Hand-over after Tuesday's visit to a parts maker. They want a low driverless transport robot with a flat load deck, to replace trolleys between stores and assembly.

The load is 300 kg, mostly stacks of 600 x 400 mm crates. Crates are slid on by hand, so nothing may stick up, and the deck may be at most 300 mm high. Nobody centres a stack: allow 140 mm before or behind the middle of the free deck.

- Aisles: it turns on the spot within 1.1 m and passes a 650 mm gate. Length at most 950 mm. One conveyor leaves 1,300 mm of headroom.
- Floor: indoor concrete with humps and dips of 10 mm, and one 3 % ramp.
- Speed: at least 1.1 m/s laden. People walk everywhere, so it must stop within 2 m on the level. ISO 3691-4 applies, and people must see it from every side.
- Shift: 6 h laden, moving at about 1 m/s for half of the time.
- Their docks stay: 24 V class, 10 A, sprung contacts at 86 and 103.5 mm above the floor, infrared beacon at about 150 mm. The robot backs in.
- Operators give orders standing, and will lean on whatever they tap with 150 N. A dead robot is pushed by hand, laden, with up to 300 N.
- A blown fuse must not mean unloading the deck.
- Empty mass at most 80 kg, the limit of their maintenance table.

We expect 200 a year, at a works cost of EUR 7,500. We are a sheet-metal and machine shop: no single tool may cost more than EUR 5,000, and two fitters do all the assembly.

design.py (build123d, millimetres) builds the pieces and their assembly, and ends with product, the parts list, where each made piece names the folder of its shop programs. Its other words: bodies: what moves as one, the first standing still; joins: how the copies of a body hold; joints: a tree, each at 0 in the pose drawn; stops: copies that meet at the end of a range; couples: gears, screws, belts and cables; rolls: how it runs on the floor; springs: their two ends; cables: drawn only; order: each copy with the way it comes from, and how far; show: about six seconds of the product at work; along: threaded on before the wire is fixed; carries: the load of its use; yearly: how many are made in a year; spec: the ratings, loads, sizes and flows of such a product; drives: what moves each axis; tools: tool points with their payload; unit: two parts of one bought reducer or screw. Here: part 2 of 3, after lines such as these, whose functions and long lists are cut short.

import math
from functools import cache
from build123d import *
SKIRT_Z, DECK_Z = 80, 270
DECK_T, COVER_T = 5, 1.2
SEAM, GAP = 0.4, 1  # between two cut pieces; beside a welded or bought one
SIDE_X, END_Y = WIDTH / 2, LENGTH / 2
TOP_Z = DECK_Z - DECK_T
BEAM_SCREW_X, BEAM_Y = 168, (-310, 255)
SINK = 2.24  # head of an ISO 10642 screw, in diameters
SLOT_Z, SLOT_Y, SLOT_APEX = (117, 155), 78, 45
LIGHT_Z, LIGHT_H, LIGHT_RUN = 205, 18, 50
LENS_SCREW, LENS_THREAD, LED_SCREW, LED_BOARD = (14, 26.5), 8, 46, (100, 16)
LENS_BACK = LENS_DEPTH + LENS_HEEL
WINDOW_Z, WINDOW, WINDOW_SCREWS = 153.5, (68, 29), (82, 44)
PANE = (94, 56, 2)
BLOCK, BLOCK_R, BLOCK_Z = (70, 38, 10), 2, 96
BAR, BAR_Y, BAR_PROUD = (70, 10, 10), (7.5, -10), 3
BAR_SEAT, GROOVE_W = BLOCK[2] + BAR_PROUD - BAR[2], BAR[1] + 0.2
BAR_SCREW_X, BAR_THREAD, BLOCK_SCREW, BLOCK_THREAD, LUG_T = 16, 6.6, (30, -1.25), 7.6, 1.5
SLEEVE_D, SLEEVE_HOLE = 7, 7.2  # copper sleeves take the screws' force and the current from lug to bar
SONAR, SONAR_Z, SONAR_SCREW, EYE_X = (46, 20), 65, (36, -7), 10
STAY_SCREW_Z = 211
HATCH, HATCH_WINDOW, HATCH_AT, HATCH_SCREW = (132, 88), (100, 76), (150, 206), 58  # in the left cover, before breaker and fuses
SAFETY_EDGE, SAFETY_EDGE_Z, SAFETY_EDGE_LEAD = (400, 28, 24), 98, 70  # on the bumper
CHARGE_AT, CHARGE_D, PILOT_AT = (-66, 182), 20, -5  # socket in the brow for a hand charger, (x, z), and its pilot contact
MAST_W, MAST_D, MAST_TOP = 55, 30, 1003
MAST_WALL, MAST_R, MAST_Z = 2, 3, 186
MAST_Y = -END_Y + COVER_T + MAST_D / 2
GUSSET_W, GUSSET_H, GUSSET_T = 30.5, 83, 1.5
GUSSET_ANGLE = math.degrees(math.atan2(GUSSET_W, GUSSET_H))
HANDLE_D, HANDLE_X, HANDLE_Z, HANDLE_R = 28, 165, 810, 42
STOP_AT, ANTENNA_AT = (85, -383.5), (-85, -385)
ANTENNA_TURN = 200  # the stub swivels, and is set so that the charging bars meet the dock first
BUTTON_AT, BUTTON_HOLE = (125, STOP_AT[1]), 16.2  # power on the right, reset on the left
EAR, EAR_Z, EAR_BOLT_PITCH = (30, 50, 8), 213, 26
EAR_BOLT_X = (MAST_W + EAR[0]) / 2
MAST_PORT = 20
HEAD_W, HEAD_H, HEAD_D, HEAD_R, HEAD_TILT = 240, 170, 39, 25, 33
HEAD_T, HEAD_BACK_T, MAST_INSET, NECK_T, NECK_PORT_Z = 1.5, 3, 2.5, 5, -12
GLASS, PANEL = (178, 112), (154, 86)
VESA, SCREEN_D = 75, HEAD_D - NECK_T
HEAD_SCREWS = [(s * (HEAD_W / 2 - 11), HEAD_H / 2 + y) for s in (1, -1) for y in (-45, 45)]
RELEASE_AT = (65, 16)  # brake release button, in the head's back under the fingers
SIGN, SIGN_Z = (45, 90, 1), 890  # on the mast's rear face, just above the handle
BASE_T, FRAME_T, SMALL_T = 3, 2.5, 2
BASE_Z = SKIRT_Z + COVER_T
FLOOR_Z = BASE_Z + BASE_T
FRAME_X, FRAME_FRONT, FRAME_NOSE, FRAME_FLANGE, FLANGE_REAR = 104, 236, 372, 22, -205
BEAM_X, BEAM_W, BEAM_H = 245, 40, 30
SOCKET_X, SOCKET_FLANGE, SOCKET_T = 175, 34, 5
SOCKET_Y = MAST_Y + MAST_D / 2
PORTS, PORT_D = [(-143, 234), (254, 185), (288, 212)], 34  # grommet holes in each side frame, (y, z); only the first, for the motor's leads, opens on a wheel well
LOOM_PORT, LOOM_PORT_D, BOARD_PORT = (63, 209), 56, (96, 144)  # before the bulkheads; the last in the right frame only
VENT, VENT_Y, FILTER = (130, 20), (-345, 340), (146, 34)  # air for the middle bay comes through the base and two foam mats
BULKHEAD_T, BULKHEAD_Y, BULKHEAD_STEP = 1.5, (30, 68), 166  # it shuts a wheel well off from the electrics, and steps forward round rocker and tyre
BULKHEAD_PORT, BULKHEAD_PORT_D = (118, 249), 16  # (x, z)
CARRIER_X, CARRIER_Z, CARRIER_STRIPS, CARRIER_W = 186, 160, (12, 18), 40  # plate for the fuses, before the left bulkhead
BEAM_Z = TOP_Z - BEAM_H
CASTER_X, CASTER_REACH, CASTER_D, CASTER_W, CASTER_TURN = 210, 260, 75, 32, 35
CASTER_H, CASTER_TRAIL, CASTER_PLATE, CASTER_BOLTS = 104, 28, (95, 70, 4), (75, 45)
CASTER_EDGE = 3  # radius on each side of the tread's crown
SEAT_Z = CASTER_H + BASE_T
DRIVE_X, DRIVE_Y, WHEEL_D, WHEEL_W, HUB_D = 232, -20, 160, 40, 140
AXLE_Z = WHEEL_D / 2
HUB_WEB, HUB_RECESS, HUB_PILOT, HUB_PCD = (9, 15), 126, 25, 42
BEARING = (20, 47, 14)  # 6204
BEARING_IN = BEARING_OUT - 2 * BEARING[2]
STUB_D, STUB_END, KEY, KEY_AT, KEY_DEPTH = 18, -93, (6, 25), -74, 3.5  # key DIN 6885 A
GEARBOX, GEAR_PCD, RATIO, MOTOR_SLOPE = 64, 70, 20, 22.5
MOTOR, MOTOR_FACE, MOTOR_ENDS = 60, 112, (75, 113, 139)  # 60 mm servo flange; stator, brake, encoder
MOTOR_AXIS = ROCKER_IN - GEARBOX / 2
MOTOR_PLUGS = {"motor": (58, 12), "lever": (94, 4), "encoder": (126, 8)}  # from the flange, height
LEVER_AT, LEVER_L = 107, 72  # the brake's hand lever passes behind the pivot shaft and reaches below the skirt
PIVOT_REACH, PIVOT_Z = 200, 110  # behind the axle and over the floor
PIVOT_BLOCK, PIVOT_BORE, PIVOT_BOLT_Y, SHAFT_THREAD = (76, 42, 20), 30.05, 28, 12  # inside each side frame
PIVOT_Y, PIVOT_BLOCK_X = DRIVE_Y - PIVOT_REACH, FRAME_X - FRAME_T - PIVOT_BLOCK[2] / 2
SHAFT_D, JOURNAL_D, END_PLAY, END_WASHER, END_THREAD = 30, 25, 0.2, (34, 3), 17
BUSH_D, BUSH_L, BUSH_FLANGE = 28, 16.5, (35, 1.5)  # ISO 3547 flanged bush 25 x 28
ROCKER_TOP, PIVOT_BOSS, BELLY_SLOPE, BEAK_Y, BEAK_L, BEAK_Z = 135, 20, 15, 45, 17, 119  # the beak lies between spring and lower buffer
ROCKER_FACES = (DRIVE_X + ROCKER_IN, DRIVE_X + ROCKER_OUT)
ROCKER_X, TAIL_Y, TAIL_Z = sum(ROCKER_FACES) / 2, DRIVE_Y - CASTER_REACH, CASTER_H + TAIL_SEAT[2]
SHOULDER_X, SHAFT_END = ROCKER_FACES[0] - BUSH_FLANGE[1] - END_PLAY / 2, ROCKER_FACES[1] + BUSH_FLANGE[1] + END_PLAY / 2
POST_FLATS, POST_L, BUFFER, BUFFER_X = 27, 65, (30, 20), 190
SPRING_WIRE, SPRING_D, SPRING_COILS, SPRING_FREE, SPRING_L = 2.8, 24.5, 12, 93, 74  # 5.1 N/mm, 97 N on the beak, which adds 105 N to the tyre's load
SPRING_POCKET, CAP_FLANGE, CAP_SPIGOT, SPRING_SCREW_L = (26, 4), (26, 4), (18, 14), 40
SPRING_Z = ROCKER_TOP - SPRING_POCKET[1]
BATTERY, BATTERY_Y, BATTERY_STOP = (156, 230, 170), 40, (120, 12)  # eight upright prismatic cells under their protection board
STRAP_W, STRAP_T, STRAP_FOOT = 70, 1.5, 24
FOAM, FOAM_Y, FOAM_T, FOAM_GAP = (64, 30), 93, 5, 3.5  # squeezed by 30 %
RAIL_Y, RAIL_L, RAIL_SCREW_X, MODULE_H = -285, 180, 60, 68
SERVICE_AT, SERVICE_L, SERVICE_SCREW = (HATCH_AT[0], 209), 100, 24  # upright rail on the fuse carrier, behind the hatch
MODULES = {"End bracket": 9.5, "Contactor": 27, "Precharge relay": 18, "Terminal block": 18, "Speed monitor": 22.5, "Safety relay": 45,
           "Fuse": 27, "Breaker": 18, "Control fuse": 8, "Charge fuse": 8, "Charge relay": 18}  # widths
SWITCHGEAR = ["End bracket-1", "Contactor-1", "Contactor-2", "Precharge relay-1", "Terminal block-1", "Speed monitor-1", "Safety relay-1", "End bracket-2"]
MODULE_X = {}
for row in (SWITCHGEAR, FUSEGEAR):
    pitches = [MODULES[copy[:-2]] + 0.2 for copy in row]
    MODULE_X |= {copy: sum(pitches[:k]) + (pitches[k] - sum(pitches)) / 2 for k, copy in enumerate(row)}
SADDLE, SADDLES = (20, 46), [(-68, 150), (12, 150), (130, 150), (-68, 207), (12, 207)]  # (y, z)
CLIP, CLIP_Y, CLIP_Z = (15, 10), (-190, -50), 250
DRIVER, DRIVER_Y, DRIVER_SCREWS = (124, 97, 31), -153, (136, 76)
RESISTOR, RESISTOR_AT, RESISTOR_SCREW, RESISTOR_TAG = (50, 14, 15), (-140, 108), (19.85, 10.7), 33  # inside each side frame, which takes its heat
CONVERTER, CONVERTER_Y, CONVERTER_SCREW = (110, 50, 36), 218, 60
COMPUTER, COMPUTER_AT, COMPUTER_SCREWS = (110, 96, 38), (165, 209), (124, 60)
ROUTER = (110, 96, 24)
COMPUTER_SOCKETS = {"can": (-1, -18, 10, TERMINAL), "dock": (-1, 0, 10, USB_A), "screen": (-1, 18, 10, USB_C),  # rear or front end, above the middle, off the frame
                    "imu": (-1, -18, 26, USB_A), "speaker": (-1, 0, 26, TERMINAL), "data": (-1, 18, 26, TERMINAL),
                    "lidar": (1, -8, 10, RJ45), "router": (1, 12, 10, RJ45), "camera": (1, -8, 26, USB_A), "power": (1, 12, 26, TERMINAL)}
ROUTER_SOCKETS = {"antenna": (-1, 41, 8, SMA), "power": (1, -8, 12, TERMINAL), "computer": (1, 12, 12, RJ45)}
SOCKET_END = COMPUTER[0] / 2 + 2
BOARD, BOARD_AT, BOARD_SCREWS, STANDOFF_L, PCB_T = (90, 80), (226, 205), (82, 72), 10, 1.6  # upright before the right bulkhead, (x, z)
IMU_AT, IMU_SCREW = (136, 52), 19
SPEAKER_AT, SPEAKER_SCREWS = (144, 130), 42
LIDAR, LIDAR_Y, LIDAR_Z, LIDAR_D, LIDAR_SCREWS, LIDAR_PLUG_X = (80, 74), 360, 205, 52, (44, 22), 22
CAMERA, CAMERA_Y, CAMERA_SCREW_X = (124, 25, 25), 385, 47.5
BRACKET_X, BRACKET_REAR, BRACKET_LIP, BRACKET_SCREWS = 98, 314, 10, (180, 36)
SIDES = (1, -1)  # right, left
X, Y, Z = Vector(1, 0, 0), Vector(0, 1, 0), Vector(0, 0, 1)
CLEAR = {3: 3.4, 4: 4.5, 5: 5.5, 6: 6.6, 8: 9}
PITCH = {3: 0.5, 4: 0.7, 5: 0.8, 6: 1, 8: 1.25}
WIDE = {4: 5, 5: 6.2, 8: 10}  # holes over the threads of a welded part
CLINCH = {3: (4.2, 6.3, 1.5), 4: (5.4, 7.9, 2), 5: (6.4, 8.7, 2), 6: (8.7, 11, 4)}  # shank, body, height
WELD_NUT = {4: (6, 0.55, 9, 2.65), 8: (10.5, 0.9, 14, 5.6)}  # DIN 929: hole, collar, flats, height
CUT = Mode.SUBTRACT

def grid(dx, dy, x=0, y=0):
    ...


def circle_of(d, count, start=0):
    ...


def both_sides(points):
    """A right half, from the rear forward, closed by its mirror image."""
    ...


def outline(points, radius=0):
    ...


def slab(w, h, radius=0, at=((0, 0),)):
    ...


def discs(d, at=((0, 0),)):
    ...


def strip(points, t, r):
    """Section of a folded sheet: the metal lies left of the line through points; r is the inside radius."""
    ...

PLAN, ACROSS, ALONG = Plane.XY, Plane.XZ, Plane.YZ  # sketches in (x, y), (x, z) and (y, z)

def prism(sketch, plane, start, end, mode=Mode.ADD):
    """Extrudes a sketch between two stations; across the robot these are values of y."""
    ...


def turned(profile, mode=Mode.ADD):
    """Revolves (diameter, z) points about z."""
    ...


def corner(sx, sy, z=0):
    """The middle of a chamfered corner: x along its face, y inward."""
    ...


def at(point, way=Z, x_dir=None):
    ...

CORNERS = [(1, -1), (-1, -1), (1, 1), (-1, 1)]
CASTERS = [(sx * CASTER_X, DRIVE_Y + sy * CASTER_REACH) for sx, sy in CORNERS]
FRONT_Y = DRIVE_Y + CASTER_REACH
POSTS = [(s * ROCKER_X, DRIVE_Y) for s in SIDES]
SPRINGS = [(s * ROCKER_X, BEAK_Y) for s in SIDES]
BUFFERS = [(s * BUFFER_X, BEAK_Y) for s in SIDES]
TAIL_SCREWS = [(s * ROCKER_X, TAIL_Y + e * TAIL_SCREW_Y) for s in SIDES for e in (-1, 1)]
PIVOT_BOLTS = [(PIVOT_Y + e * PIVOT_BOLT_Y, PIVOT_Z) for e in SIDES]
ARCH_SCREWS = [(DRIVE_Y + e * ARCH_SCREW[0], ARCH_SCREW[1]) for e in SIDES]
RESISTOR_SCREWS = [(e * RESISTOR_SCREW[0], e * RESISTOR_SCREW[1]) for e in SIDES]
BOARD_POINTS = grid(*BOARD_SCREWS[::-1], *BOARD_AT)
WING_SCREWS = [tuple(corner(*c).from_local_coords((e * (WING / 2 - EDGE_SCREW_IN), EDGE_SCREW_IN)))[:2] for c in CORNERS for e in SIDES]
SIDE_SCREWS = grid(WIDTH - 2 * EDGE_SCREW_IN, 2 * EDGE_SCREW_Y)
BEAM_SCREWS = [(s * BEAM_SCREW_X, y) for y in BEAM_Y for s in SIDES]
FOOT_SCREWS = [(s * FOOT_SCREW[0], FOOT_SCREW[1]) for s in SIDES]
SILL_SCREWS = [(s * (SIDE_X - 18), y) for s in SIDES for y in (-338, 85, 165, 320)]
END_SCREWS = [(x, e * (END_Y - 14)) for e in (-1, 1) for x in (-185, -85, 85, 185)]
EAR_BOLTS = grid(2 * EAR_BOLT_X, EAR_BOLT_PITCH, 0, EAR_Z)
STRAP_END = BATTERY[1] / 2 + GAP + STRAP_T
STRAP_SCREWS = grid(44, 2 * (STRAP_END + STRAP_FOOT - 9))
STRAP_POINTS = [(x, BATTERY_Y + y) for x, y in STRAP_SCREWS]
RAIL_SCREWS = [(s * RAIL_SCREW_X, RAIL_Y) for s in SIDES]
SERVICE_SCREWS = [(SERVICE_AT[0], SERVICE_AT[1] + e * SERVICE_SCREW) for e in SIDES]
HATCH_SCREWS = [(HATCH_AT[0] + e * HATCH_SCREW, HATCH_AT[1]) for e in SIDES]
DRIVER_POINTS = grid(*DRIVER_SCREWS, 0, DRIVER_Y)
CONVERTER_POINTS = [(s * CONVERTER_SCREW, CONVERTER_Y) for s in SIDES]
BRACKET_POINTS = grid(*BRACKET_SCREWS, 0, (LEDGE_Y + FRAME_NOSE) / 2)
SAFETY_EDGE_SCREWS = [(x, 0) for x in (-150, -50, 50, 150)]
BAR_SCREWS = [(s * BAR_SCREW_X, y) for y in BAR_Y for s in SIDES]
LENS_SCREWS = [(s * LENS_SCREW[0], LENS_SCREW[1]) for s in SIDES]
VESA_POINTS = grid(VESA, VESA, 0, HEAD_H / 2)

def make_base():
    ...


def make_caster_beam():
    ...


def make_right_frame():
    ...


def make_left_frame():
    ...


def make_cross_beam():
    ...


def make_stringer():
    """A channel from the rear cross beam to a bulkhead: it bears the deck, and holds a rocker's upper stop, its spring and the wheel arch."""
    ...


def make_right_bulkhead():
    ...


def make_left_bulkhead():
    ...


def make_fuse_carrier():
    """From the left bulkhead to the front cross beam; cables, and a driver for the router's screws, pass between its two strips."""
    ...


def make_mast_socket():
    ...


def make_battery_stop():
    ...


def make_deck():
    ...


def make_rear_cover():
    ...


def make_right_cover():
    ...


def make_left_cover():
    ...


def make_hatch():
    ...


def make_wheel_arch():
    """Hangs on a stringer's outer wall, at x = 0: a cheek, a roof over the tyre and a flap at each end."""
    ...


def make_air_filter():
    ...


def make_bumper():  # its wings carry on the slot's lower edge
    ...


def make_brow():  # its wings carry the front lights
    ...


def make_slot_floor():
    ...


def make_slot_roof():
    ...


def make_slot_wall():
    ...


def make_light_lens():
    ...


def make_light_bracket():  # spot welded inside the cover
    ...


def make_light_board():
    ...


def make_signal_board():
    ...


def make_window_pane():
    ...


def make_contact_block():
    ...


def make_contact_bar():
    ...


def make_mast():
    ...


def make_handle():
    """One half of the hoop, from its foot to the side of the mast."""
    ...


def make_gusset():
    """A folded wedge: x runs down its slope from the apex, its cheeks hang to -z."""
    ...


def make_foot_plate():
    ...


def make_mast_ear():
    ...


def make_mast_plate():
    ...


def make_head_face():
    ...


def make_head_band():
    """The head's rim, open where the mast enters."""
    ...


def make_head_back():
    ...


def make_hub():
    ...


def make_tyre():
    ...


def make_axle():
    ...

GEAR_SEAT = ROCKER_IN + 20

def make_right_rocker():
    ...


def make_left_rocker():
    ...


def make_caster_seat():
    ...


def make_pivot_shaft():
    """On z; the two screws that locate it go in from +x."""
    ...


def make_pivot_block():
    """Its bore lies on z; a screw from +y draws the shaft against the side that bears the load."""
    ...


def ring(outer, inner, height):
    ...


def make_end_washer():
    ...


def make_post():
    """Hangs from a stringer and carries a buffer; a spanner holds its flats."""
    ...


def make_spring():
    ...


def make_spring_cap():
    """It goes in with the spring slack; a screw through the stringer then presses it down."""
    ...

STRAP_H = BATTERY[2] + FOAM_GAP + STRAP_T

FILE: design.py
def make_battery_strap():
    toe, lip = STRAP_END + STRAP_FOOT, BATTERY[0] / 2 + GAP + STRAP_T
    line = [(toe, STRAP_T), (STRAP_END, STRAP_T), (STRAP_END, STRAP_H)]
    with BuildPart() as p:
        prism(strip(both_sides(line), STRAP_T, STRAP_T), ALONG, -STRAP_W / 2, STRAP_W / 2)
        prism(strip(both_sides([(lip, STRAP_H - 20), (lip, STRAP_H)]), STRAP_T, STRAP_T), ACROSS, -STRAP_W / 2, STRAP_W / 2)
        prism(discs(WIDE[5], STRAP_SCREWS), PLAN, 0, STRAP_T, CUT)
    return p.part


def make_battery_pad():
    with BuildPart() as p:
        prism(slab(*FOAM, 4), PLAN, 0, FOAM_T)
    return p.part


LIDAR_POINTS = grid(*LIDAR_SCREWS, 0, LIDAR_Y - 11)
CAMERA_POINTS = [(s * CAMERA_SCREW_X, CAMERA_Y) for s in SIDES]


def make_sensor_bracket():
    with BuildPart() as p:
        prism(strip([(BRACKET_REAR, LIDAR_Z + BRACKET_LIP), (BRACKET_REAR, LIDAR_Z), (FRAME_NOSE, LIDAR_Z)], SMALL_T, SMALL_T), ALONG, -BRACKET_X, BRACKET_X)
        prism(slab(CAMERA[0] + 4, 50, 4, [(0, CAMERA_Y - 15)]), PLAN, LIDAR_Z, LIDAR_Z + SMALL_T)
        prism(discs(CLEAR[4], LIDAR_POINTS + CAMERA_POINTS + BRACKET_POINTS), PLAN, LIDAR_Z, LIDAR_Z + SMALL_T, CUT)
    return p.part


# ---- Bought: standard parts
@cache
def make_screw(standard, d, length):
    cap, button = {3: 5.5, 4: 7, 5: 8.5, 6: 10, 8: 13}[d], {3: 5.7, 4: 7.6, 5: 9.5, 6: 10.5, 8: 14}[d]
    head, top, key = {"ISO4762": ([(d, 0), (cap, 0), (cap, 0.9 * d), (0.9 * cap, d)], d, 0.8 * d),
                      "ISO7380": ([(d, 0), (button, 0), (button, 0.08 * d), (0.9 * button, 0.24 * d), (0.68 * button, 0.44 * d), (0.42 * button, 0.55 * d)], 0.55 * d, 0.6 * d),
                      "ISO10642": ([(d, (1 - SINK) * d / 2), (SINK * d, 0)], 0, 0.6 * d)}[standard]
    with BuildPart() as p:
        turned([(0, -length), (0.8 * d, -length), (d, 0.1 * d - length), *head, (0, top)])
        with BuildSketch(Plane.XY.offset(top)):
            RegularPolygon(key / 2, 6, major_radius=False)
        extrude(amount=-0.4 * d, mode=CUT)
    return p.part


def make_nut(d, flats, height):
    with BuildPart() as p:
        with BuildSketch():
            RegularPolygon(flats / 2, 6, major_radius=False)
            Circle(d / 2, mode=CUT)
        extrude(amount=height)
    return p.part


def revolved(profile):
    with BuildPart() as p:
        turned(profile)
    return p.part


def make_clinch_nut(d):
    shank, body, height = CLINCH[d]
    return revolved([(d, -0.9), (shank, -0.9), (shank, 0), (body, 0), (body, height), (d, height)])


def make_weld_nut(d):
    hole, collar, flats, height = WELD_NUT[d]
    with BuildPart() as p:
        add(make_nut(d, flats, height))
        turned([(d, -collar), (hole - 0.05, -collar), (hole - 0.05, 0), (d, 0)])
    return p.part


def make_clip(depth, height):
    """Stuck on at z = 0; cables go in sideways through the slit at its far end."""
    with BuildPart() as p:
        prism(slab(height, depth, 2, [(0, depth / 2)]), ALONG, -4, 4)
        prism(slab(height - 2, depth - 2, 1, [(0, depth / 2)]), ALONG, -4, 4, CUT)
        prism(slab(2, 4, at=[(0, depth)]), ALONG, -4, 4, CUT)
    return p.part


def make_grommet(hole, wall, lip=3):
    bore, rim = hole - 6, hole + 2 * lip
    return revolved([(bore, -2), (rim, -2), (rim, 0), (hole, 0), (hole, wall), (rim, wall), (rim, wall + 2), (bore, wall + 2)])


def make_outer_ring():
    d, w = BEARING[1:]
    return revolved([(28.8, 0.3), (39, 0.3), (39, 0), (d, 0), (d, w), (39, w), (39, w - 0.3), (28.8, w - 0.3)])


def make_key():
    with BuildPart() as p:
        with BuildSketch(Plane.YZ.offset(STUB_D / 2 - KEY_DEPTH)):
            SlotOverall(KEY[1], KEY[0], rotation=90)
        extrude(amount=KEY[0])
    return p.part


def make_pivot_bush():
    rim, t = BUSH_FLANGE
    return revolved([(JOURNAL_D, t - BUSH_L), (BUSH_D, t - BUSH_L), (BUSH_D, 0), (rim, 0), (rim, t), (JOURNAL_D + 1, t), (JOURNAL_D, t - 0.5)])


def make_buffer():
    d, h = BUFFER
    return revolved([(0, -10), (8, -10), (8, 0), (d, 0), (d, h - 2), (d - 4, h), (0, h)])


# ---- Bought: casters, with the swivel on z and the floor at z = 0
RACE_Z = CASTER_H - 12


def make_caster_plate():
    with BuildPart() as p:
        prism(slab(*CASTER_PLATE[:2], 8), PLAN, CASTER_H - CASTER_PLATE[2], CASTER_H)
        prism(discs(CLEAR[8], grid(*CASTER_BOLTS)), PLAN, 0, CASTER_H, CUT)
        turned([(0, CASTER_H), (60, CASTER_H), (60, RACE_Z + 0.05), (16, RACE_Z + 0.05), (16, RACE_Z - 5.05), (30, RACE_Z - 5.05), (30, RACE_Z - 9), (0, RACE_Z - 9)])
    return p.part


FORK_X = (CASTER_W / 2 + 2, CASTER_W / 2 + 6)


def make_caster_fork():
    axle = (-CASTER_TRAIL, CASTER_D / 2)
    with BuildSketch() as leg:
        Polygon((24, RACE_Z - 2), (-26, RACE_Z - 2), (axle[0] - 12, axle[1] + 3), (axle[0] + 9, axle[1] - 8.5), (24, RACE_Z - 18), align=None)
        with Locations(axle):
            Circle(12.5)
            Circle(4, mode=CUT)
    with BuildPart() as p:
        prism(discs(70), PLAN, RACE_Z - 5, RACE_Z)
        prism(discs(16.1), PLAN, RACE_Z - 5, RACE_Z, CUT)
        prism(leg.sketch, ALONG, *FORK_X)
        prism(leg.sketch, ALONG, -FORK_X[1], -FORK_X[0])
    return p.part


def make_caster_wheel():
    half, boss = CASTER_W / 2, FORK_X[0] - 0.1
    side = [(8.1, boss), (20, boss), (20, half - 2), (52, half - 4), (56, half), (60, half)]
    return revolved([*side, *[(d, -z) for d, z in reversed(side)]])


def make_caster_tread():
    """Hard and crowned, it stands on a small patch, so the tyres can swing a laden caster round."""
    with BuildPart() as p:
        with BuildSketch(Plane.XZ) as section:
            Circle(CASTER_D / 2)
            Rectangle(CASTER_D, CASTER_W, align=(Align.MIN, Align.CENTER), mode=Mode.INTERSECT)
            fillet(section.vertices().group_by(Axis.X)[1], CASTER_EDGE)
        revolve(axis=Axis.Z)
        Hole(30)
    return p.part


def make_caster_axle():
    x = FORK_X[1]
    with BuildPart() as p:
        with BuildSketch(Plane.XY.offset(x), Plane.XY.offset(-x - 5)):
            RegularPolygon(6.5, 6, major_radius=False)
        extrude(amount=5)
        prism(discs(8), PLAN, -x - 7, x)
    return p.part


# ---- Bought: gearmotor. The gearbox has its output on z and its input on x; the motor's shaft points to -z
GEAR_POINTS = circle_of(GEAR_PCD, 4, 45)
INPUT = Plane((0, 0, 0), Y, X)


def make_gearbox_case():
    half = GEARBOX / 2
    with BuildPart() as p:
        prism(slab(GEARBOX, GEARBOX, 5), PLAN, -half, half)
        prism(slab(MOTOR, MOTOR, 14), INPUT, half, MOTOR_FACE - 16)
        prism(slab(MOTOR, MOTOR, 4), INPUT, MOTOR_FACE - 16, MOTOR_FACE)
        turned([(40, half), (BEARING[1] - 0.04, half), (BEARING[1] - 0.04, half + 3), (40, half + 3)])
        prism(discs(56), PLAN, 8 - half, half - 8, CUT)
        prism(discs(28.1), PLAN, -half, half, CUT)
        prism(discs(5, GEAR_POINTS), PLAN, half - 12, half, CUT)
        for d, start, end in ((22, 20, 34), (12.1, 34, 66), (32, 66, MOTOR_FACE), (50.04, MOTOR_FACE - 3.5, MOTOR_FACE)):
            prism(discs(d), INPUT, start, end, CUT)
        prism(discs(5, GEAR_POINTS), INPUT, MOTOR_FACE - 12, MOTOR_FACE, CUT)
    return p.part


SLEEVE_WEB = STUB_END - MOTOR_AXIS - 1


def make_gearbox_output():
    half = GEARBOX / 2
    with BuildPart() as p:
        turned([(STUB_D, half + 3), (28, half + 3), (28, half - 8.1), (54, half - 8.1), (54, 10.5), (34, 7), (34, 8.1 - half), (28, 8.1 - half), (28, -half),
                (STUB_D, -half), (STUB_D, SLEEVE_WEB - 5), (CLEAR[6], SLEEVE_WEB - 5), (CLEAR[6], SLEEVE_WEB), (STUB_D, SLEEVE_WEB)])
        prism(slab(STUB_D / 2 + 2.8, KEY[0] + 0.03, at=[(STUB_D / 4 + 1.4, 0)]), PLAN, SLEEVE_WEB + 2, half + 3, CUT)
    return p.part


def make_gearbox_input():
    """Pinion shaft with a keyed socket for the motor, on z."""
    with BuildPart() as p:
        turned([(0, 18), (13, 18), (19, 27), (19, 33.9), (12, 33.9), (12, 66.1), (29, 66.1), (29, MOTOR_FACE - 5), (14, MOTOR_FACE - 5), (14, MOTOR_FACE - 31), (0, MOTOR_FACE - 31)])
        prism(slab(9.3, 5.02, at=[(4.65, 0)]), PLAN, MOTOR_FACE - 30, MOTOR_FACE, CUT)
    return p.part


def motor_section():
    with BuildSketch() as s:
        Rectangle(MOTOR, MOTOR)
        chamfer(s.vertices(), 17.5)
    return s.sketch


def motor_plug(name, size):
    along, height = MOTOR_PLUGS[name]
    prism(slab(size, size, 2, [(0, along)]), ACROSS, MOTOR / 2, MOTOR / 2 + height)


def make_motor_stator():
    with BuildPart() as p:
        prism(slab(MOTOR, MOTOR, 4), PLAN, 0, 8)
        prism(motor_section(), PLAN, 8, MOTOR_ENDS[0])
        prism(discs(50), PLAN, -3, 0)
        motor_plug("motor", 22)
        prism(discs(31), PLAN, 14, MOTOR_ENDS[0] - 8, CUT)
        prism(discs(14.1), PLAN, -3, MOTOR_ENDS[0], CUT)
        prism(discs(CLEAR[5], GEAR_POINTS), PLAN, 0, 8, CUT)
    return p.part


def make_motor_rotor():
    a, b, c = MOTOR_ENDS
    with BuildPart() as p:
        turned([(0, -30), (14, -30), (14, 14.1), (30, 14.1), (30, a - 8.1), (14, a - 8.1), (14, a + 8), (44, a + 8), (44, a + 12), (10, a + 12),
                (10, b + 8), (34, b + 8), (34, b + 9), (0, b + 9)])  # shaft, magnets, brake disc, code disc
        prism(slab(9, 5, at=[(4.5, 0)]), PLAN, -28, -8)  # key 5 x 5
    return p.part


def make_motor_brake():
    a, b, _ = MOTOR_ENDS
    with BuildPart() as p:
        prism(motor_section(), PLAN, a, b)
        motor_plug("lever", 8)
        prism(discs(8, [(0, LEVER_AT)]), ACROSS, -MOTOR / 2 - LEVER_L, -MOTOR / 2)  # hand lever, at rest
        prism(discs(48), PLAN, a, a + 12.3, CUT)
        prism(discs(11), PLAN, a, b, CUT)
    return p.part


def make_motor_encoder():
    _, b, c = MOTOR_ENDS
    with BuildPart() as p:
        prism(motor_section(), PLAN, b, c)
        motor_plug("encoder", 14)
        prism(discs(46), PLAN, b, c - 4, CUT)
    return p.part


# ---- Bought: electrics
def unit(size, radius=3, tapped=None, ears=None, plugs=()):
    """A cased unit on z = 0. tapped: (d, depth, points) in its back; ears: (d, thickness, points); plugs: (x, y, z, dx, dy, dz)."""
    with BuildPart() as p:
        prism(slab(*size[:2], radius), PLAN, 0, size[2])
        if ears:
            d, t, points = ears
            for x, y in points:
                prism(slab(abs(x) + d + 1, 2 * d + 3, 2, [(x / 2 + math.copysign(d + 1, x) / 2, y)]), PLAN, 0, t)
            prism(discs(CLEAR[d], points), PLAN, 0, t, CUT)
        if tapped:
            prism(discs(tapped[0], tapped[2]), PLAN, 0, tapped[1], CUT)
        for *centre, dx, dy, dz in plugs:
            with Locations(tuple(centre)):
                Box(dx, dy, dz)
    return p.part


POLE_X, POLE_Z, LINK_X = 54, 112, 64  # the poles at the pack's rear, its link socket at the front


def make_battery():
    return unit(BATTERY, 6, plugs=[(x, end * (BATTERY[1] / 2 + 4), POLE_Z, 16, 8, 16) for x, end in ((POLE_X, -1), (-POLE_X, -1), (LINK_X, 1))])


DRIVER_PLUGS = {"plus": (-36, -32), "minus": (-4, -32), "left encoder": (13, -32), "right encoder": (30, -32), "logic": (47, -32), "resistor": (47, -8),
                "left motor": (-48, 20), "right motor": (48, 20), "can": (20, 38)}


def make_driver():
    """It stands on the base, which takes its heat."""
    return unit(DRIVER, ears=(4, 2, grid(*DRIVER_SCREWS)), plugs=[(x, y, DRIVER[2] + 2, *((22, 14) if "motor" in name else (14, 12)), 4) for name, (x, y) in DRIVER_PLUGS.items()])


def make_resistor():
    """In a finned aluminium housing, with a solder tag at each end."""
    return unit(RESISTOR, 1, ears=(3, 2, RESISTOR_SCREWS), plugs=[(e * (RESISTOR_TAG - 3), 0, RESISTOR[2] / 2, 12, 3, 3) for e in SIDES])


def make_converter():
    with BuildPart() as p:
        add(unit(CONVERTER, ears=(3, 3, [(s * CONVERTER_SCREW, 0) for s in SIDES]), plugs=[(0, -17, CONVERTER[2] + 3, 100, 12, 6)]))
        prism(slab(4, 32, at=[(x, 9) for x in range(-44, 45, 8)]), PLAN, CONVERTER[2] - 8, CONVERTER[2], CUT)
    return p.part


def socket_shells(sockets, side):
    """Sockets on the end faces of a case on the right or the left frame."""
    return [(side * end * (SOCKET_END - 1), y, z, 2, *size) for end, y, z, size in sockets.values()]


def make_computer():
    with BuildPart() as p:
        add(unit(COMPUTER, ears=(4, 2, grid(*COMPUTER_SCREWS)), plugs=socket_shells(COMPUTER_SOCKETS, 1)))
        prism(slab(4, COMPUTER[1], at=[(x, 0) for x in range(-48, 49, 8)]), PLAN, COMPUTER[2] - 10, COMPUTER[2], CUT)
    return p.part


def make_router():
    return unit(ROUTER, ears=(4, 2, grid(*COMPUTER_SCREWS)), plugs=socket_shells(ROUTER_SOCKETS, -1))


def make_imu():
    return unit((28, 24, 14), ears=(3, 2, [(s * IMU_SCREW, 0) for s in SIDES]), plugs=[(0, 0, 16, 8, 8, 4)])


def make_speaker():
    with BuildPart() as p:
        prism(slab(52, 52, 5), PLAN, 0, 2)
        turned([(0, 2), (46, 2), (28, 12), (28, 22), (0, 22)])
        turned([(0, 0), (42, 0), (12, 9), (0, 9)], CUT)
        prism(discs(CLEAR[3], grid(SPEAKER_SCREWS, SPEAKER_SCREWS)), PLAN, 0, 2, CUT)
    return p.part


def make_rail(length, screw):
    """EN 60715, 35 x 7.5."""
    with BuildPart() as p:
        half = [(13.5, 0), (13.5, 6.5), (17.5, 6.5), (17.5, 7.5), (12.5, 7.5), (12.5, 1)]
        prism(outline(both_sides(half)), ALONG, -length / 2, length / 2)
        prism(discs(CLEAR[4], [(s * screw, 0) for s in SIDES]), PLAN, 0, 1, CUT)
    return p.part


CLAMP_Z, CLAMP_Y, MODULE_END = 52, (35, 27), 41  # cable clamps on the shoulders of a rail module; breaker and fuses have them in their ends


def make_module(kind):
    body = [(24, 4), (24, 35)] if kind == "End bracket" else [(MODULE_END, 4), (MODULE_END, CLAMP_Z), (22.5, CLAMP_Z), (22.5, MODULE_H)]
    half = [(17.5, 7.5), (17.5, 6.5), (16.8, 6.5), (17.5, 4), *body]
    with BuildPart() as p:
        prism(outline(both_sides(half)), ALONG, -MODULES[kind] / 2, MODULES[kind] / 2)
        if kind in ("Breaker", "Fuse"):
            prism(slab(10, 12, 1), PLAN, MODULE_H, MODULE_H + 7)
    return p.part


def make_lidar_body():
    with BuildPart() as p:
        prism(slab(*LIDAR, 6), PLAN, SLOT_Z[1] + 5, LIDAR_Z)
        prism(discs(14, [(s * LIDAR_PLUG_X, LIDAR_Z - 18) for s in SIDES]), ACROSS, -LIDAR[1] / 2 - 6, -LIDAR[1] / 2)  # M12 sockets: supply with safe outputs and field inputs, and Ethernet
        prism(discs(4, [(x, y - LIDAR_Y) for x, y in LIDAR_POINTS]), PLAN, LIDAR_Z - 8, LIDAR_Z, CUT)
    return p.part


def make_lidar_head():
    return revolved([(0, SLOT_Z[0] + 4), (LIDAR_D - 10, SLOT_Z[0] + 4), (LIDAR_D, SLOT_Z[1] - 6), (LIDAR_D, SLOT_Z[1] + 5), (0, SLOT_Z[1] + 5)])


def make_safety_edge():
    """A hollow rubber strip with its contacts inside, on a tapped rail; z points forward."""
    length, height, depth = SAFETY_EDGE
    with BuildPart() as p:
        prism(slab(height, depth, height / 3, [(0, depth / 2)]), ALONG, -length / 2, length / 2)
        prism(slab(height, depth / 2, at=[(0, depth / 4)]), ALONG, -length / 2, length / 2)
        prism(slab(height - 6, depth - 13, 5, [(0, (depth + 7) / 2)]), ALONG, 3 - length / 2, length / 2 - 3, CUT)
        prism(discs(4, SAFETY_EDGE_SCREWS), PLAN, 0, 8, CUT)
        prism(discs(8, [(-SAFETY_EDGE_LEAD, 0)]), PLAN, -6, 0)
    return p.part


def make_charge_socket():
    with BuildPart() as p:
        turned([(0, -22), (CHARGE_D, -22), (CHARGE_D, 0), (CHARGE_D + 6, 0), (CHARGE_D + 6, 3), (16, 3), (16, -2), (0, -2)])
        prism(discs(3, [(s * 4, 0) for s in SIDES]), PLAN, -12, 0, CUT)
        prism(discs(2, [(0, PILOT_AT)]), PLAN, -12, 0, CUT)
    return p.part


def make_camera():
    return unit(CAMERA, tapped=(4, 8, [(s * CAMERA_SCREW_X, 0) for s in SIDES]), plugs=[(0, -CAMERA[1] / 2 - 2, 14, 12, 4, 8)])


def make_dock_sensor():
    return unit((*PANE[:2], 18), tapped=(4, 9, grid(*WINDOW_SCREWS)), plugs=[(30, 0, 20, 10, 8, 4)])


def make_sonar():
    with BuildPart() as p:
        prism(slab(84, 26, 5, [(0, -1.5)]), PLAN, -14, 0)
        prism(slab(*SONAR, 4), PLAN, 0, COVER_T + 1.5)
        prism(discs(3, [(s * SONAR_SCREW[0], SONAR_SCREW[1]) for s in SIDES]), PLAN, -8, 0, CUT)
    return p.part


def make_sonar_eye():
    return revolved([(0, 0), (15, 0), (15, 4), (12, 4), (12, 3), (0, 3)])


def make_screen_frame():
    with BuildPart() as p:
        prism(slab(*GLASS, 2), PLAN, -HEAD_T - 0.5, 0)
        prism(slab(GLASS[0] + 8, GLASS[1] + 6, 2), PLAN, -26, -HEAD_T - 0.5)
        prism(slab(VESA + 16, VESA + 16, 4), PLAN, -SCREEN_D, -26)
        prism(discs(4, grid(VESA, VESA)), PLAN, -SCREEN_D, 8 - SCREEN_D, CUT)  # VESA 75
        prism(slab(*PANEL), PLAN, -2, 0, CUT)
    return p.part


def make_screen_panel():
    with BuildPart() as p:
        prism(slab(*PANEL), PLAN, -2, -0.3)
    return p.part


def make_stop_body():
    return revolved([(0, -16), (22, -16), (22, 0), (28, 0), (28, 3), (22, 5), (18, 5), (18, 11), (0, 11)])


def make_stop_cap():
    return revolved([(0, 11), (27, 11), (30, 13), (30, 19), (27, 22), (18, 24.5), (0, 25.5)])


def make_stop_block():
    with BuildPart() as p:
        prism(discs(27), PLAN, -14, 0)
        prism(slab(30, 27, 2), PLAN, -42, -14)
        prism(discs(22), PLAN, -15, 0, CUT)
    return p.part


def make_button():
    return revolved([(0, -22), (16, -22), (16, 0), (18, 0), (18, 1), (16, 2), (12, 2), (12, 1.6), (0, 1.6)])


def make_antenna_base():
    return revolved([(0, -12), (6, -12), (6, 0), (9, 0), (9, 8), (0, 8)])


def make_antenna():
    with BuildPart() as p:
        prism(discs(9), PLAN, 8, 16)
        revolve(outline([(0, 0), (58, 0), (58, 2), (56, 3), (16, 4), (0, 4)]).moved(Pos(0, 0, 12)), Axis((0, 0, 12), X))
    return p.part


def make_warning_sign():
    with BuildPart() as p:
        prism(slab(*SIGN[:2], 3), PLAN, 0, SIGN[2])
    return p.part


def make_lug():
    """Two-hole cable lug, on the back of the contact block."""
    with BuildPart() as p:
        prism(slab(2 * BAR_SCREW_X + 9, 9, 4), PLAN, -LUG_T, 0)
        prism(discs(CLEAR[4], [(s * BAR_SCREW_X, 0) for s in SIDES]), PLAN, -LUG_T, 0, CUT)
        prism(slab(6, 7, 2, [(6, -4.1)]), ACROSS, -2, 2)
    return p.part


# ---- Places
LEAN, RISE = math.radians(HEAD_TILT), math.radians(MOTOR_SLOPE)
HEAD = Plane((0, MAST_Y - MAST_D / 2 - MAST_INSET * math.cos(LEAN), MAST_TOP + MAST_INSET * math.sin(LEAN)), X, (0, -math.cos(LEAN), math.sin(LEAN)))
MOTOR_WAY, MOTOR_UP = Vector(0, -math.cos(RISE), math.sin(RISE)), Vector(0, math.sin(RISE), math.cos(RISE))
CASTER_WAY = X.rotate(Axis.Z, CASTER_TURN)
LIGHTS = [corner(*c, LIGHT_Z) for c in CORNERS]
BOARD_PLACE = at((BOARD_AT[0], BULKHEAD_Y[1] + STANDOFF_L, BOARD_AT[1]), Y, Z)
SERVICE_X = CARRIER_X + FRAME_T
MAIN_RAIL, SERVICE_RAIL = Pos(0, RAIL_Y, FLOOR_Z), at((-SERVICE_X, *SERVICE_AT), -X, Z)
RELEASE = HEAD.location * at((*RELEASE_AT, -HEAD_D - HEAD_BACK_T), -Z)


def axle_point(side, along=0):
    return Vector(side * (DRIVE_X + along), DRIVE_Y, AXLE_Z)


def on_axle(side, along=0):
    return at(axle_point(side, along), X * side, MOTOR_WAY)


def on_motor(side, along=MOTOR_FACE):
    return at(axle_point(side, MOTOR_AXIS) + MOTOR_WAY * along, MOTOR_WAY, X)


def on_pivot(side, x, way=1):
    """On the pivot shaft, looking outward, or inward if way is -1."""
    return at((side * x, PIVOT_Y, PIVOT_Z), X * side * way)


def on_frame(side, x, y, z):
    """On a side frame or side cover, looking outward; a negative x looks inward."""
    way = side if x > 0 else -side
    return at((side * abs(x), y, z), X * way, Y * way)


def on_rear(z, depth=0):
    return at((0, depth - END_Y, z), -Y, X)


def on_front(x, z):
    return at((x, END_Y, z), Y, -X)


def on_rail(copy):
    return (MAIN_RAIL if copy in SWITCHGEAR else SERVICE_RAIL) * Pos(MODULE_X[copy], 0, 0)


def on_gusset(side):
    down = (-Z).rotate(Axis.Y, -side * GUSSET_ANGLE)
    return at((side * MAST_W / 2, MAST_Y, DECK_Z + GUSSET_H), (X * side).rotate(Axis.Y, -side * GUSSET_ANGLE), down)


def caster_axle(x, y):
    return Vector(x, y, CASTER_D / 2) - Z.cross(CASTER_WAY) * CASTER_TRAIL


def spots(points, z=0, way=Z, base=Location()):
    return [base * at((x, y, z), way) for x, y in points]


if __name__ == "__main__":
    cap_screw = {size: make_screw("ISO4762", *size) for size in ((3, 25), (5, 16), (5, 30), (6, 20), (8, 14), (8, 30))}
    dome_screw = {size: make_screw("ISO7380", *size) for size in ((3, 6), (3, 8), (4, 6), (4, 8), (4, 10), (4, 12), (5, 8), (5, 10), (6, 16), (8, 16))}
    nut = {d: make_clinch_nut(d) for d in CLINCH}
    head = HEAD.location
    assembly = Compound(children=[
        Location() * make_base(),  # Base-1
        Pos(0, FRONT_Y, 0) * make_caster_beam(),  # Caster beam-1

        Location() * make_right_frame(),  # Right frame-1
        Location() * make_left_frame(),  # Left frame-1
        *[Pos(0, y, TOP_Z) * make_cross_beam() for y in BEAM_Y],  # Cross beam
        *[Pos(s * ROCKER_X, 0, BEAM_Z) * make_stringer() for s in SIDES],  # Stringer
        Location() * make_right_bulkhead(),  # Right bulkhead-1
        Location() * make_left_bulkhead(),  # Left bulkhead-1
        at((-SERVICE_X, 0, 0), X, Y) * make_fuse_carrier(),  # Fuse carrier-1
        Location() * make_mast_socket(),  # Mast socket-1
        *[at((s * (BATTERY[0] / 2 + GAP), BATTERY_Y, FLOOR_Z), X * s, Y * s) * make_battery_stop() for s in SIDES],  # Battery stop
        *[place * make_weld_nut(8) for c in CASTERS[2:] for place in spots(grid(*CASTER_BOLTS, *c), SEAT_Z)],  # Weld nut
        *[place * make_weld_nut(8) for place in spots(BUFFERS, BASE_Z, -Z)],  # Weld nut
        *[place * nut[5] for place in spots(BEAM_SCREWS, TOP_Z - FRAME_T, -Z)],  # Beam nut
        *[place * nut[6] for place in spots(SPRINGS, BEAM_Z, -Z)],  # Spring nut
        *[place * nut[4] for place in spots(END_SCREWS + SILL_SCREWS, FLOOR_Z) + spots(RAIL_SCREWS + DRIVER_POINTS, BASE_Z, -Z)],  # Base nut
        *[place * nut[5] for place in spots(STRAP_POINTS, BASE_Z, -Z)],  # Strap nut
        *[on_frame(s, FRAME_T - FRAME_X, y, z) * nut[4] for s in SIDES for y, z in grid(*COMPUTER_SCREWS, *COMPUTER_AT)],  # Case nut
        *[on_frame(-1, -CARRIER_X, y, z) * nut[4] for y, z in SERVICE_SCREWS],  # Case nut
        *[place * nut[4] for place in spots(BRACKET_POINTS, LIDAR_Z - FRAME_T, -Z)],  # Bracket nut
        *[on_frame(s, FRAME_T - FRAME_X, y, z) * make_clip(*SADDLE) for s in SIDES for y, z in SADDLES],  # Cable saddle
        *[on_frame(s, FRAME_X, y, CLIP_Z) * make_clip(*CLIP) for s in SIDES for y in CLIP_Y],  # Cable clip
        *[at((x, BULKHEAD_Y[1], z), Y) * ring(CLINCH[3][0], 3, STANDOFF_L) for x, z in BOARD_POINTS],  # Standoff
        *[on_frame(s, FRAME_X - FRAME_T, y, z) * make_grommet(PORT_D, FRAME_T) for s in SIDES for y, z in PORTS],  # Grommet
        on_frame(1, FRAME_X - FRAME_T, *BOARD_PORT) * make_grommet(PORT_D, FRAME_T),  # Grommet-7
        *[on_frame(s, FRAME_X - FRAME_T, *LOOM_PORT) * make_grommet(LOOM_PORT_D, FRAME_T) for s in SIDES],  # Loom grommet
        *[at((s * BULKHEAD_PORT[0], BULKHEAD_Y[0], BULKHEAD_PORT[1]), Y) * make_grommet(BULKHEAD_PORT_D, BULKHEAD_T, 2) for s in SIDES],  # Bulkhead grommet
        *[Pos(0, y, FLOOR_Z) * make_air_filter() for y in VENT_Y],  # Air filter
        at((0, SOCKET_Y - MAST_WALL, EAR_Z), Y) * make_grommet(MAST_PORT, MAST_WALL + SOCKET_T, 1.5),  # Mast grommet-1
        Pos(0, 0, TOP_Z) * make_deck(),  # Deck-1
        *[place * make_screw("ISO10642", 5, 10) for place in spots(WING_SCREWS + SIDE_SCREWS, DECK_Z)],  # Edge screw
        *[place * make_screw("ISO10642", 5, 10) for place in spots(BEAM_SCREWS, DECK_Z)],  # Deck screw
        Location() * make_rear_cover(),  # Rear cover-1
        Location() * make_right_cover(),  # Right cover-1
        Location() * make_left_cover(),  # Left cover-1
        on_frame(-1, SIDE_X, *HATCH_AT) * make_hatch(),  # Hatch-1
        *[on_frame(-1, COVER_T - SIDE_X, y, z) * nut[4] for y, z in HATCH_SCREWS],  # Hatch nut
        *[on_frame(-1, SIDE_X + COVER_T, y, z) * dome_screw[4, 6] for y, z in HATCH_SCREWS],  # Hatch screw
        Location() * make_bumper(),  # Bumper-1
        on_front(0, SAFETY_EDGE_Z) * make_safety_edge(),  # Safety edge-1
        *[place * dome_screw[4, 8] for place in spots(SAFETY_EDGE_SCREWS, -COVER_T, -Z, on_front(0, SAFETY_EDGE_Z))],  # Safety edge screw
        Location() * make_brow(),  # Brow-1
        on_front(*CHARGE_AT) * make_charge_socket(),  # Charge socket-1
        on_front(*CHARGE_AT) * Pos(0, 0, -COVER_T - 4) * make_nut(CHARGE_D, 24, 4),  # Socket nut-1
        Pos(0, 0, SLOT_Z[0] - COVER_T) * make_slot_floor(),  # Slot floor-1
        Pos(0, 0, SLOT_Z[1]) * make_slot_roof(),  # Slot roof-1
        Pos(0, 0, SLOT_Z[0]) * make_slot_wall(),  # Slot wall-1
        *[place * nut[5] for place in spots(WING_SCREWS + SIDE_SCREWS, TOP_Z - COVER_T, -Z)],  # Cover nut
        *[place * dome_screw[4, 8] for place in spots(END_SCREWS + SILL_SCREWS, SKIRT_Z, -Z)],  # Cover screw
        on_rear(STAY_SCREW_Z) * dome_screw[4, 8],  # Stay screw-1
        *[c.location * Pos(0, 0, -LIGHT_H / 2) * make_light_bracket() for c in LIGHTS],  # Light bracket
        *[place * nut[3] for c in LIGHTS for place in spots(LENS_SCREWS, -LIGHT_H / 2 - SMALL_T, -Z, c.location)],  # Lens nut
        *[c.location * make_light_lens() for c in LIGHTS],  # Light lens
        *[c.location * at((0, LENS_BACK + PCB_T, 0), -Y, X) * make_light_board() for c in LIGHTS],  # Light board
        *[place * cap_screw[3, 25] for c in LIGHTS for place in spots(LENS_SCREWS, LIGHT_H / 2, base=c.location)],  # Lens screw
        *[c.location * at((s * LED_SCREW, LENS_BACK + PCB_T, 0), Y) * dome_screw[3, 8] for c in LIGHTS for s in SIDES],  # Light board screw
        on_rear(WINDOW_Z, COVER_T + PANE[2]) * make_window_pane(),  # Window pane-1
        at((0, COVER_T + PANE[2] - END_Y, WINDOW_Z), Y, X) * make_dock_sensor(),  # Dock sensor-1
        *[place * dome_screw[4, 10] for place in spots(grid(*WINDOW_SCREWS), base=on_rear(WINDOW_Z))],  # Window screw
        on_rear(BLOCK_Z) * make_contact_block(),  # Contact block-1
        *[on_rear(BLOCK_Z + y, -BAR_SEAT) * make_contact_bar() for y in BAR_Y],  # Contact bar
        *[place * ring(SLEEVE_D, 4.3, BAR_SEAT) for place in spots(BAR_SCREWS, base=on_rear(BLOCK_Z))],  # Contact sleeve
        *[on_rear(BLOCK_Z + y) * Rot(0, 0, 90 - 90 * s) * make_lug() for s, y in zip(SIDES, BAR_Y)],  # Lug
        *[place * dome_screw[4, 10] for place in spots(BAR_SCREWS, -LUG_T, -Z, on_rear(BLOCK_Z))],  # Bar screw
        *[place * dome_screw[3, 8] for place in spots([(s * BLOCK_SCREW[0], BLOCK_SCREW[1]) for s in SIDES], -COVER_T, -Z, on_rear(BLOCK_Z))],  # Block screw
        on_rear(SONAR_Z, COVER_T) * make_sonar(),  # Sonar-1
        *[on_rear(SONAR_Z, -1.5) * Pos(s * EYE_X, 0, 0) * make_sonar_eye() for s in SIDES],  # Sonar eye
        *[on_rear(SONAR_Z) * Pos(s * SONAR_SCREW[0], SONAR_SCREW[1], 0) * dome_screw[3, 8] for s in SIDES],  # Sonar screw
        Pos(0, MAST_Y, 0) * make_mast(),  # Mast-1
        at((0, COVER_T + MAST_WALL - END_Y, STAY_SCREW_Z), Y) * make_weld_nut(4),  # Stay nut-1
        *[Location((s * HANDLE_X, MAST_Y, DECK_Z), (0, 0, 90 - 90 * s)) * make_handle() for s in SIDES],  # Handle
        *[on_gusset(s) * make_gusset() for s in SIDES],  # Gusset
        Pos(0, 0, TOP_Z) * make_foot_plate(),  # Foot plate-1
        *[at((s * EAR_BOLT_X, SOCKET_Y, EAR_Z), -Y, X) * make_mast_ear() for s in SIDES],  # Mast ear
        head * make_mast_plate(),  # Mast plate-1
        *[at((x, SOCKET_Y + SOCKET_T, z), Y) * cap_screw[8, 14] for x, z in EAR_BOLTS],  # Mast bolt
        *[place * dome_screw[5, 10] for place in spots(FOOT_SCREWS, DECK_Z)],  # Foot screw
        Pos(*STOP_AT, DECK_Z) * make_stop_body(),  # Stop button-1
        Pos(*STOP_AT, DECK_Z) * make_stop_cap(),  # Stop cap-1
        Pos(*STOP_AT, TOP_Z) * make_stop_block(),  # Stop contact block-1
        *[Pos(s * BUTTON_AT[0], BUTTON_AT[1], DECK_Z) * make_button() for s in SIDES],  # Push button
        *[Pos(s * BUTTON_AT[0], BUTTON_AT[1], TOP_Z - 3) * make_nut(16, 19, 3) for s in SIDES],  # Button nut
        Pos(*ANTENNA_AT, DECK_Z) * make_antenna_base(),  # Antenna base-1
        Location((*ANTENNA_AT, DECK_Z), (0, 0, ANTENNA_TURN)) * make_antenna(),  # Antenna-1
        Pos(*ANTENNA_AT, TOP_Z - 3) * make_nut(6, 10, 3),  # Antenna nut-1
        on_rear(SIGN_Z, COVER_T) * make_warning_sign(),  # Warning sign-1
        head * make_head_face(),  # Head face-1
        head * make_head_band(),  # Head band-1
        *[place * nut[3] for place in spots(HEAD_SCREWS, HEAD_T - HEAD_D, base=head)],  # Head nut
        head * Pos(0, 0, -HEAD_D - HEAD_BACK_T) * make_head_back(),  # Head back-1
        RELEASE * make_button(),  # Push button-3
        RELEASE * Pos(0, 0, -HEAD_BACK_T - 3) * make_nut(16, 19, 3),  # Button nut-3
        head * Pos(0, HEAD_H / 2, 0) * make_screen_frame(),  # Screen-1
        head * Pos(0, HEAD_H / 2, 0) * make_screen_panel(),  # Screen panel-1
        *[place * dome_screw[3, 8] for place in spots(HEAD_SCREWS, -HEAD_D - HEAD_BACK_T, -Z, head)],  # Head screw
        *[place * dome_screw[4, 12] for place in spots(VESA_POINTS, -HEAD_D - HEAD_BACK_T, -Z, head)],  # Mount screw
        *[Pos(*c) * make_caster_plate() for c in CASTERS],  # Caster plate
        *[Pos(*c) * Rot(0, 0, CASTER_TURN) * make_caster_fork() for c in CASTERS],  # Caster fork
        *[at(caster_axle(*c), CASTER_WAY) * make_caster_axle() for c in CASTERS],  # Caster axle
        *[at(caster_axle(*c), CASTER_WAY) * make_caster_wheel() for c in CASTERS],  # Caster wheel
        *[at(caster_axle(*c), CASTER_WAY) * make_caster_tread() for c in CASTERS],  # Caster tread
        *[place * cap_screw[8, 14] for c in CASTERS for place in spots(grid(*CASTER_BOLTS, *c), CASTER_H - CASTER_PLATE[2], -Z)],  # Caster bolt
        at((0, PIVOT_Y, PIVOT_Z), X, Z) * make_pivot_shaft(),  # Pivot shaft-1
        *[on_frame(s, FRAME_T - FRAME_X, PIVOT_Y, PIVOT_Z) * make_pivot_block() for s in SIDES],  # Pivot block
        *[on_frame(s, FRAME_X, y, z) * dome_screw[8, 16] for s in SIDES for y, z in PIVOT_BOLTS],  # Pivot bolt
        *[Pos(s * PIVOT_BLOCK_X, PIVOT_Y, PIVOT_Z + PIVOT_BLOCK[1] / 2) * dome_screw[6, 16] for s in SIDES],  # Shaft screw
        Location() * make_right_rocker(),  # Right rocker-1
        Location() * make_left_rocker(),  # Left rocker-1
        *[on_pivot(s, x, way) * make_pivot_bush() for s in SIDES for x, way in zip(ROCKER_FACES, (-1, 1))],  # Pivot bush
        *[on_pivot(s, SHAFT_END) * make_end_washer() for s in SIDES],  # End washer
        *[on_pivot(s, SHAFT_END + END_WASHER[1]) * dome_screw[8, 16] for s in SIDES],  # End screw
        *[Location((s * CASTER_X, TAIL_Y, CASTER_H), (0, 0, 90 - 90 * s)) * make_caster_seat() for s in SIDES],  # Caster seat
        *[place * cap_screw[8, 30] for place in spots(TAIL_SCREWS, ROCKER_TOP)],  # Seat screw
        *[Pos(*c, SPRING_Z) * make_spring() for c in SPRINGS],  # Spring
        *[Pos(*c, SPRING_Z + SPRING_L) * make_spring_cap() for c in SPRINGS],  # Spring cap
        *[place * make_screw("ISO7380", 6, SPRING_SCREW_L) for place in spots(SPRINGS, BEAM_Z + FRAME_T)],  # Spring screw
        *[Pos(*c, BEAM_Z - POST_L) * Rot(0, 0, 30) * make_post() for c in POSTS],  # Post
        *[place * make_buffer() for place in spots(POSTS, BEAM_Z - POST_L, -Z) + spots(BUFFERS, FLOOR_Z)],  # Buffer
        *[place * dome_screw[8, 16] for place in spots(POSTS, BEAM_Z + FRAME_T)],  # Post screw
        *[on_axle(s, BEARING_IN + k * BEARING[2]) * make_outer_ring() for s in SIDES for k in (1, 0)],  # Bearing outer ring
        *[on_axle(s, BEARING_IN + k * BEARING[2]) * ring(28.6, BEARING[0], BEARING[2]) for s in SIDES for k in (1, 0)],  # Bearing inner ring
        *[on_axle(s) * make_axle() for s in SIDES],  # Axle
        *[on_axle(s, KEY_AT) * make_key() for s in SIDES],  # Key
        *[on_axle(s, MOTOR_AXIS + SLEEVE_WEB - 5) * Rot(180, 0, 0) * cap_screw[6, 20] for s in SIDES],  # Axle screw
        *[on_axle(s) * make_hub() for s in SIDES],  # Hub
        *[on_axle(s) * make_tyre() for s in SIDES],  # Tyre
        *[place * dome_screw[6, 16] for s in SIDES for place in spots(circle_of(HUB_PCD, 6), HUB_WEB[1], base=on_axle(s))],  # Wheel screw
        *[Location((s * (ROCKER_X + BEAM_W / 2), DRIVE_Y, 0), (0, 0, 90 - 90 * s)) * make_wheel_arch() for s in SIDES],  # Wheel arch
        *[on_frame(s, ROCKER_X + BEAM_W / 2 + COVER_T, y, z) * dome_screw[4, 6] for s in SIDES for y, z in ARCH_SCREWS],  # Arch screw
        *[on_axle(s, MOTOR_AXIS) * make_gearbox_case() for s in SIDES],  # Gearbox case
        *[on_axle(s, MOTOR_AXIS) * make_gearbox_output() for s in SIDES],  # Gearbox output
        *[on_motor(s, 0) * make_gearbox_input() for s in SIDES],  # Gearbox input
        *[place * cap_screw[5, 30] for s in SIDES for place in spots(GEAR_POINTS, GEAR_SEAT, base=on_axle(s))],  # Gearbox screw
        *[on_motor(s) * make_motor_stator() for s in SIDES],  # Motor stator
        *[on_motor(s) * make_motor_rotor() for s in SIDES],  # Motor rotor
        *[on_motor(s) * make_motor_brake() for s in SIDES],  # Motor brake
        *[on_motor(s) * make_motor_encoder() for s in SIDES],  # Motor encoder
        *[place * cap_screw[5, 16] for s in SIDES for place in spots(GEAR_POINTS, 8, base=on_motor(s))],  # Motor screw
        Pos(0, BATTERY_Y, FLOOR_Z) * make_battery(),  # Battery-1
        *[Pos(0, BATTERY_Y + e * FOAM_Y, FLOOR_Z + BATTERY[2] + FOAM_GAP - FOAM_T) * make_battery_pad() for e in SIDES],  # Battery pad
        Pos(0, BATTERY_Y, FLOOR_Z) * make_battery_strap(),  # Battery strap-1
        *[place * dome_screw[5, 8] for place in spots(STRAP_POINTS, FLOOR_Z + STRAP_T)],  # Strap screw
        MAIN_RAIL * make_rail(RAIL_L, RAIL_SCREW_X),  # Rail-1
        SERVICE_RAIL * make_rail(SERVICE_L, SERVICE_SCREW),  # Service rail-1
        *[on_rail(f"End bracket-{k}") * make_module("End bracket") for k in (1, 2, 3, 4)],  # End bracket
        *[on_rail(f"Contactor-{k}") * make_module("Contactor") for k in (1, 2)],  # Contactor
        on_rail("Breaker-1") * make_module("Breaker"),  # Breaker-1
        on_rail("Fuse-1") * make_module("Fuse"),  # Fuse-1
        on_rail("Charge fuse-1") * make_module("Charge fuse"),  # Charge fuse-1
        on_rail("Control fuse-1") * make_module("Control fuse"),  # Control fuse-1
        on_rail("Terminal block-1") * make_module("Terminal block"),  # Terminal block-1
        on_rail("Charge relay-1") * make_module("Charge relay"),  # Charge relay-1
        on_rail("Precharge relay-1") * make_module("Precharge relay"),  # Precharge relay-1
        on_rail("Speed monitor-1") * make_module("Speed monitor"),  # Speed monitor-1
        on_rail("Safety relay-1") * make_module("Safety relay"),  # Safety relay-1
        *[place * dome_screw[4, 6] for place in spots(RAIL_SCREWS, FLOOR_Z + 1)],  # Rail screw
        *[on_frame(-1, SERVICE_X + 1, y, z) * dome_screw[4, 6] for y, z in SERVICE_SCREWS],  # Rail screw
        Pos(0, DRIVER_Y, FLOOR_Z) * make_driver(),  # Servo driver-1
        *[place * dome_screw[4, 8] for place in spots(DRIVER_POINTS, FLOOR_Z + 2)],  # Driver screw
        *[on_frame(s, FRAME_T - FRAME_X, *RESISTOR_AT) * make_resistor() for s in SIDES],  # Power resistor
        *[place * dome_screw[3, 6] for s in SIDES for place in spots(RESISTOR_SCREWS, 2, base=on_frame(s, FRAME_T - FRAME_X, *RESISTOR_AT))],  # Resistor screw
        Pos(0, CONVERTER_Y, SEAT_Z) * make_converter(),  # Converter-1
        *[place * dome_screw[3, 8] for place in spots(CONVERTER_POINTS, SEAT_Z + 3)],  # Converter screw
        on_frame(1, FRAME_X, *COMPUTER_AT) * make_computer(),  # Computer-1
        on_frame(-1, FRAME_X, *COMPUTER_AT) * make_router(),  # Router-1
        *[on_frame(s, FRAME_X + 2, y, z) * dome_screw[4, 8] for s in SIDES for y, z in grid(*COMPUTER_SCREWS, *COMPUTER_AT)],  # Case screw
        BOARD_PLACE * make_signal_board(),  # Signal board-1
        *[place * dome_screw[3, 6] for place in spots(grid(*BOARD_SCREWS), PCB_T, base=BOARD_PLACE)],  # Board screw
        Pos(*IMU_AT, FLOOR_Z) * make_imu(),  # Inertial sensor-1
        Pos(*SPEAKER_AT, FLOOR_Z) * make_speaker(),  # Speaker-1
        *[place * dome_screw[3, 6] for place in spots([(IMU_AT[0] + s * IMU_SCREW, IMU_AT[1]) for s in SIDES] + grid(SPEAKER_SCREWS, SPEAKER_SCREWS, *SPEAKER_AT), FLOOR_Z + 2)],  # Floor screw
        Location() * make_sensor_bracket(),  # Sensor bracket-1
        Pos(0, LIDAR_Y, 0) * make_lidar_body(),  # Lidar-1
        Pos(0, LIDAR_Y, 0) * make_lidar_head(),  # Lidar head-1
        Pos(0, CAMERA_Y, LIDAR_Z + SMALL_T) * make_camera(),  # Depth camera-1
        *[place * dome_screw[4, 8] for place in spots(LIDAR_POINTS, LIDAR_Z + SMALL_T) + spots(CAMERA_POINTS, LIDAR_Z, -Z)],  # Sensor screw
        *[place * dome_screw[4, 8] for place in spots(BRACKET_POINTS, LIDAR_Z + SMALL_T)],  # Bracket screw
    ])


# ---- Pieces, joints, wiring and order of assembly
def n(name, *numbers):
    """Names of copies: n("Post", 1, 3) gives the first to the third."""
    first, last = (numbers or (1,))[0], (numbers or (1,))[-1]
    return [f"{name}-{k}" for k in range(first, last + 1)]


def share(name, count, k):
    """The k-th set of count copies."""
    return n(name, count * (k - 1) + 1, count * k)


def made(material, finish, *names):
    return {name: {"folder": name.lower().replace(" ", "_"), "material": material, "finish": finish} for name in names}


def bought(what, finish, grams, material="ABS", threads=None):
    return {"bought": what, "finish": finish, "grams": grams, "material": material, **({"threads": threads} if threads else {})}


def thread(d, start, end, male=False, pitch=None):
    return {"male": male, "d": d, "pitch": pitch or PITCH[d], "from": list(start), "to": list(end)}


def tapped(d, points, start, end):
    return [thread(d, (x, y, start), (x, y, end)) for x, y in points]


def put(copies, way, travel):
    return {"put": copies, "from": list(way), "travel": travel}


def group(name, steps, way, travel):
    return [{"group": name, "steps": steps}, put(["@" + name], way, travel)]


BLACK, STEEL, S235, DC01, ALU = "#1d1e22 paint", "zinc steel", "mild steel S235", "steel DC01", "aluminium 6061-T6"
CASTER = "heavy swivel plate caster 75 x 32 mm, 250 kg, crowned polyurethane of 70 Shore D on an aluminium wheel, double ball race, sealed wheel bearing"
GEARING = "right-angle gearbox 20:1, 60 mm flange, hollow output 18 mm, 40 Nm"
SERVO = ("brushless servo motor 24 V 250 W 3000 rpm 0.8 Nm, with 1024 line sine-cosine safety encoder (PL d), "
         "and spring-applied brake 1.3 Nm, 200 J an emergency stop, with latching hand lever and lever switch")
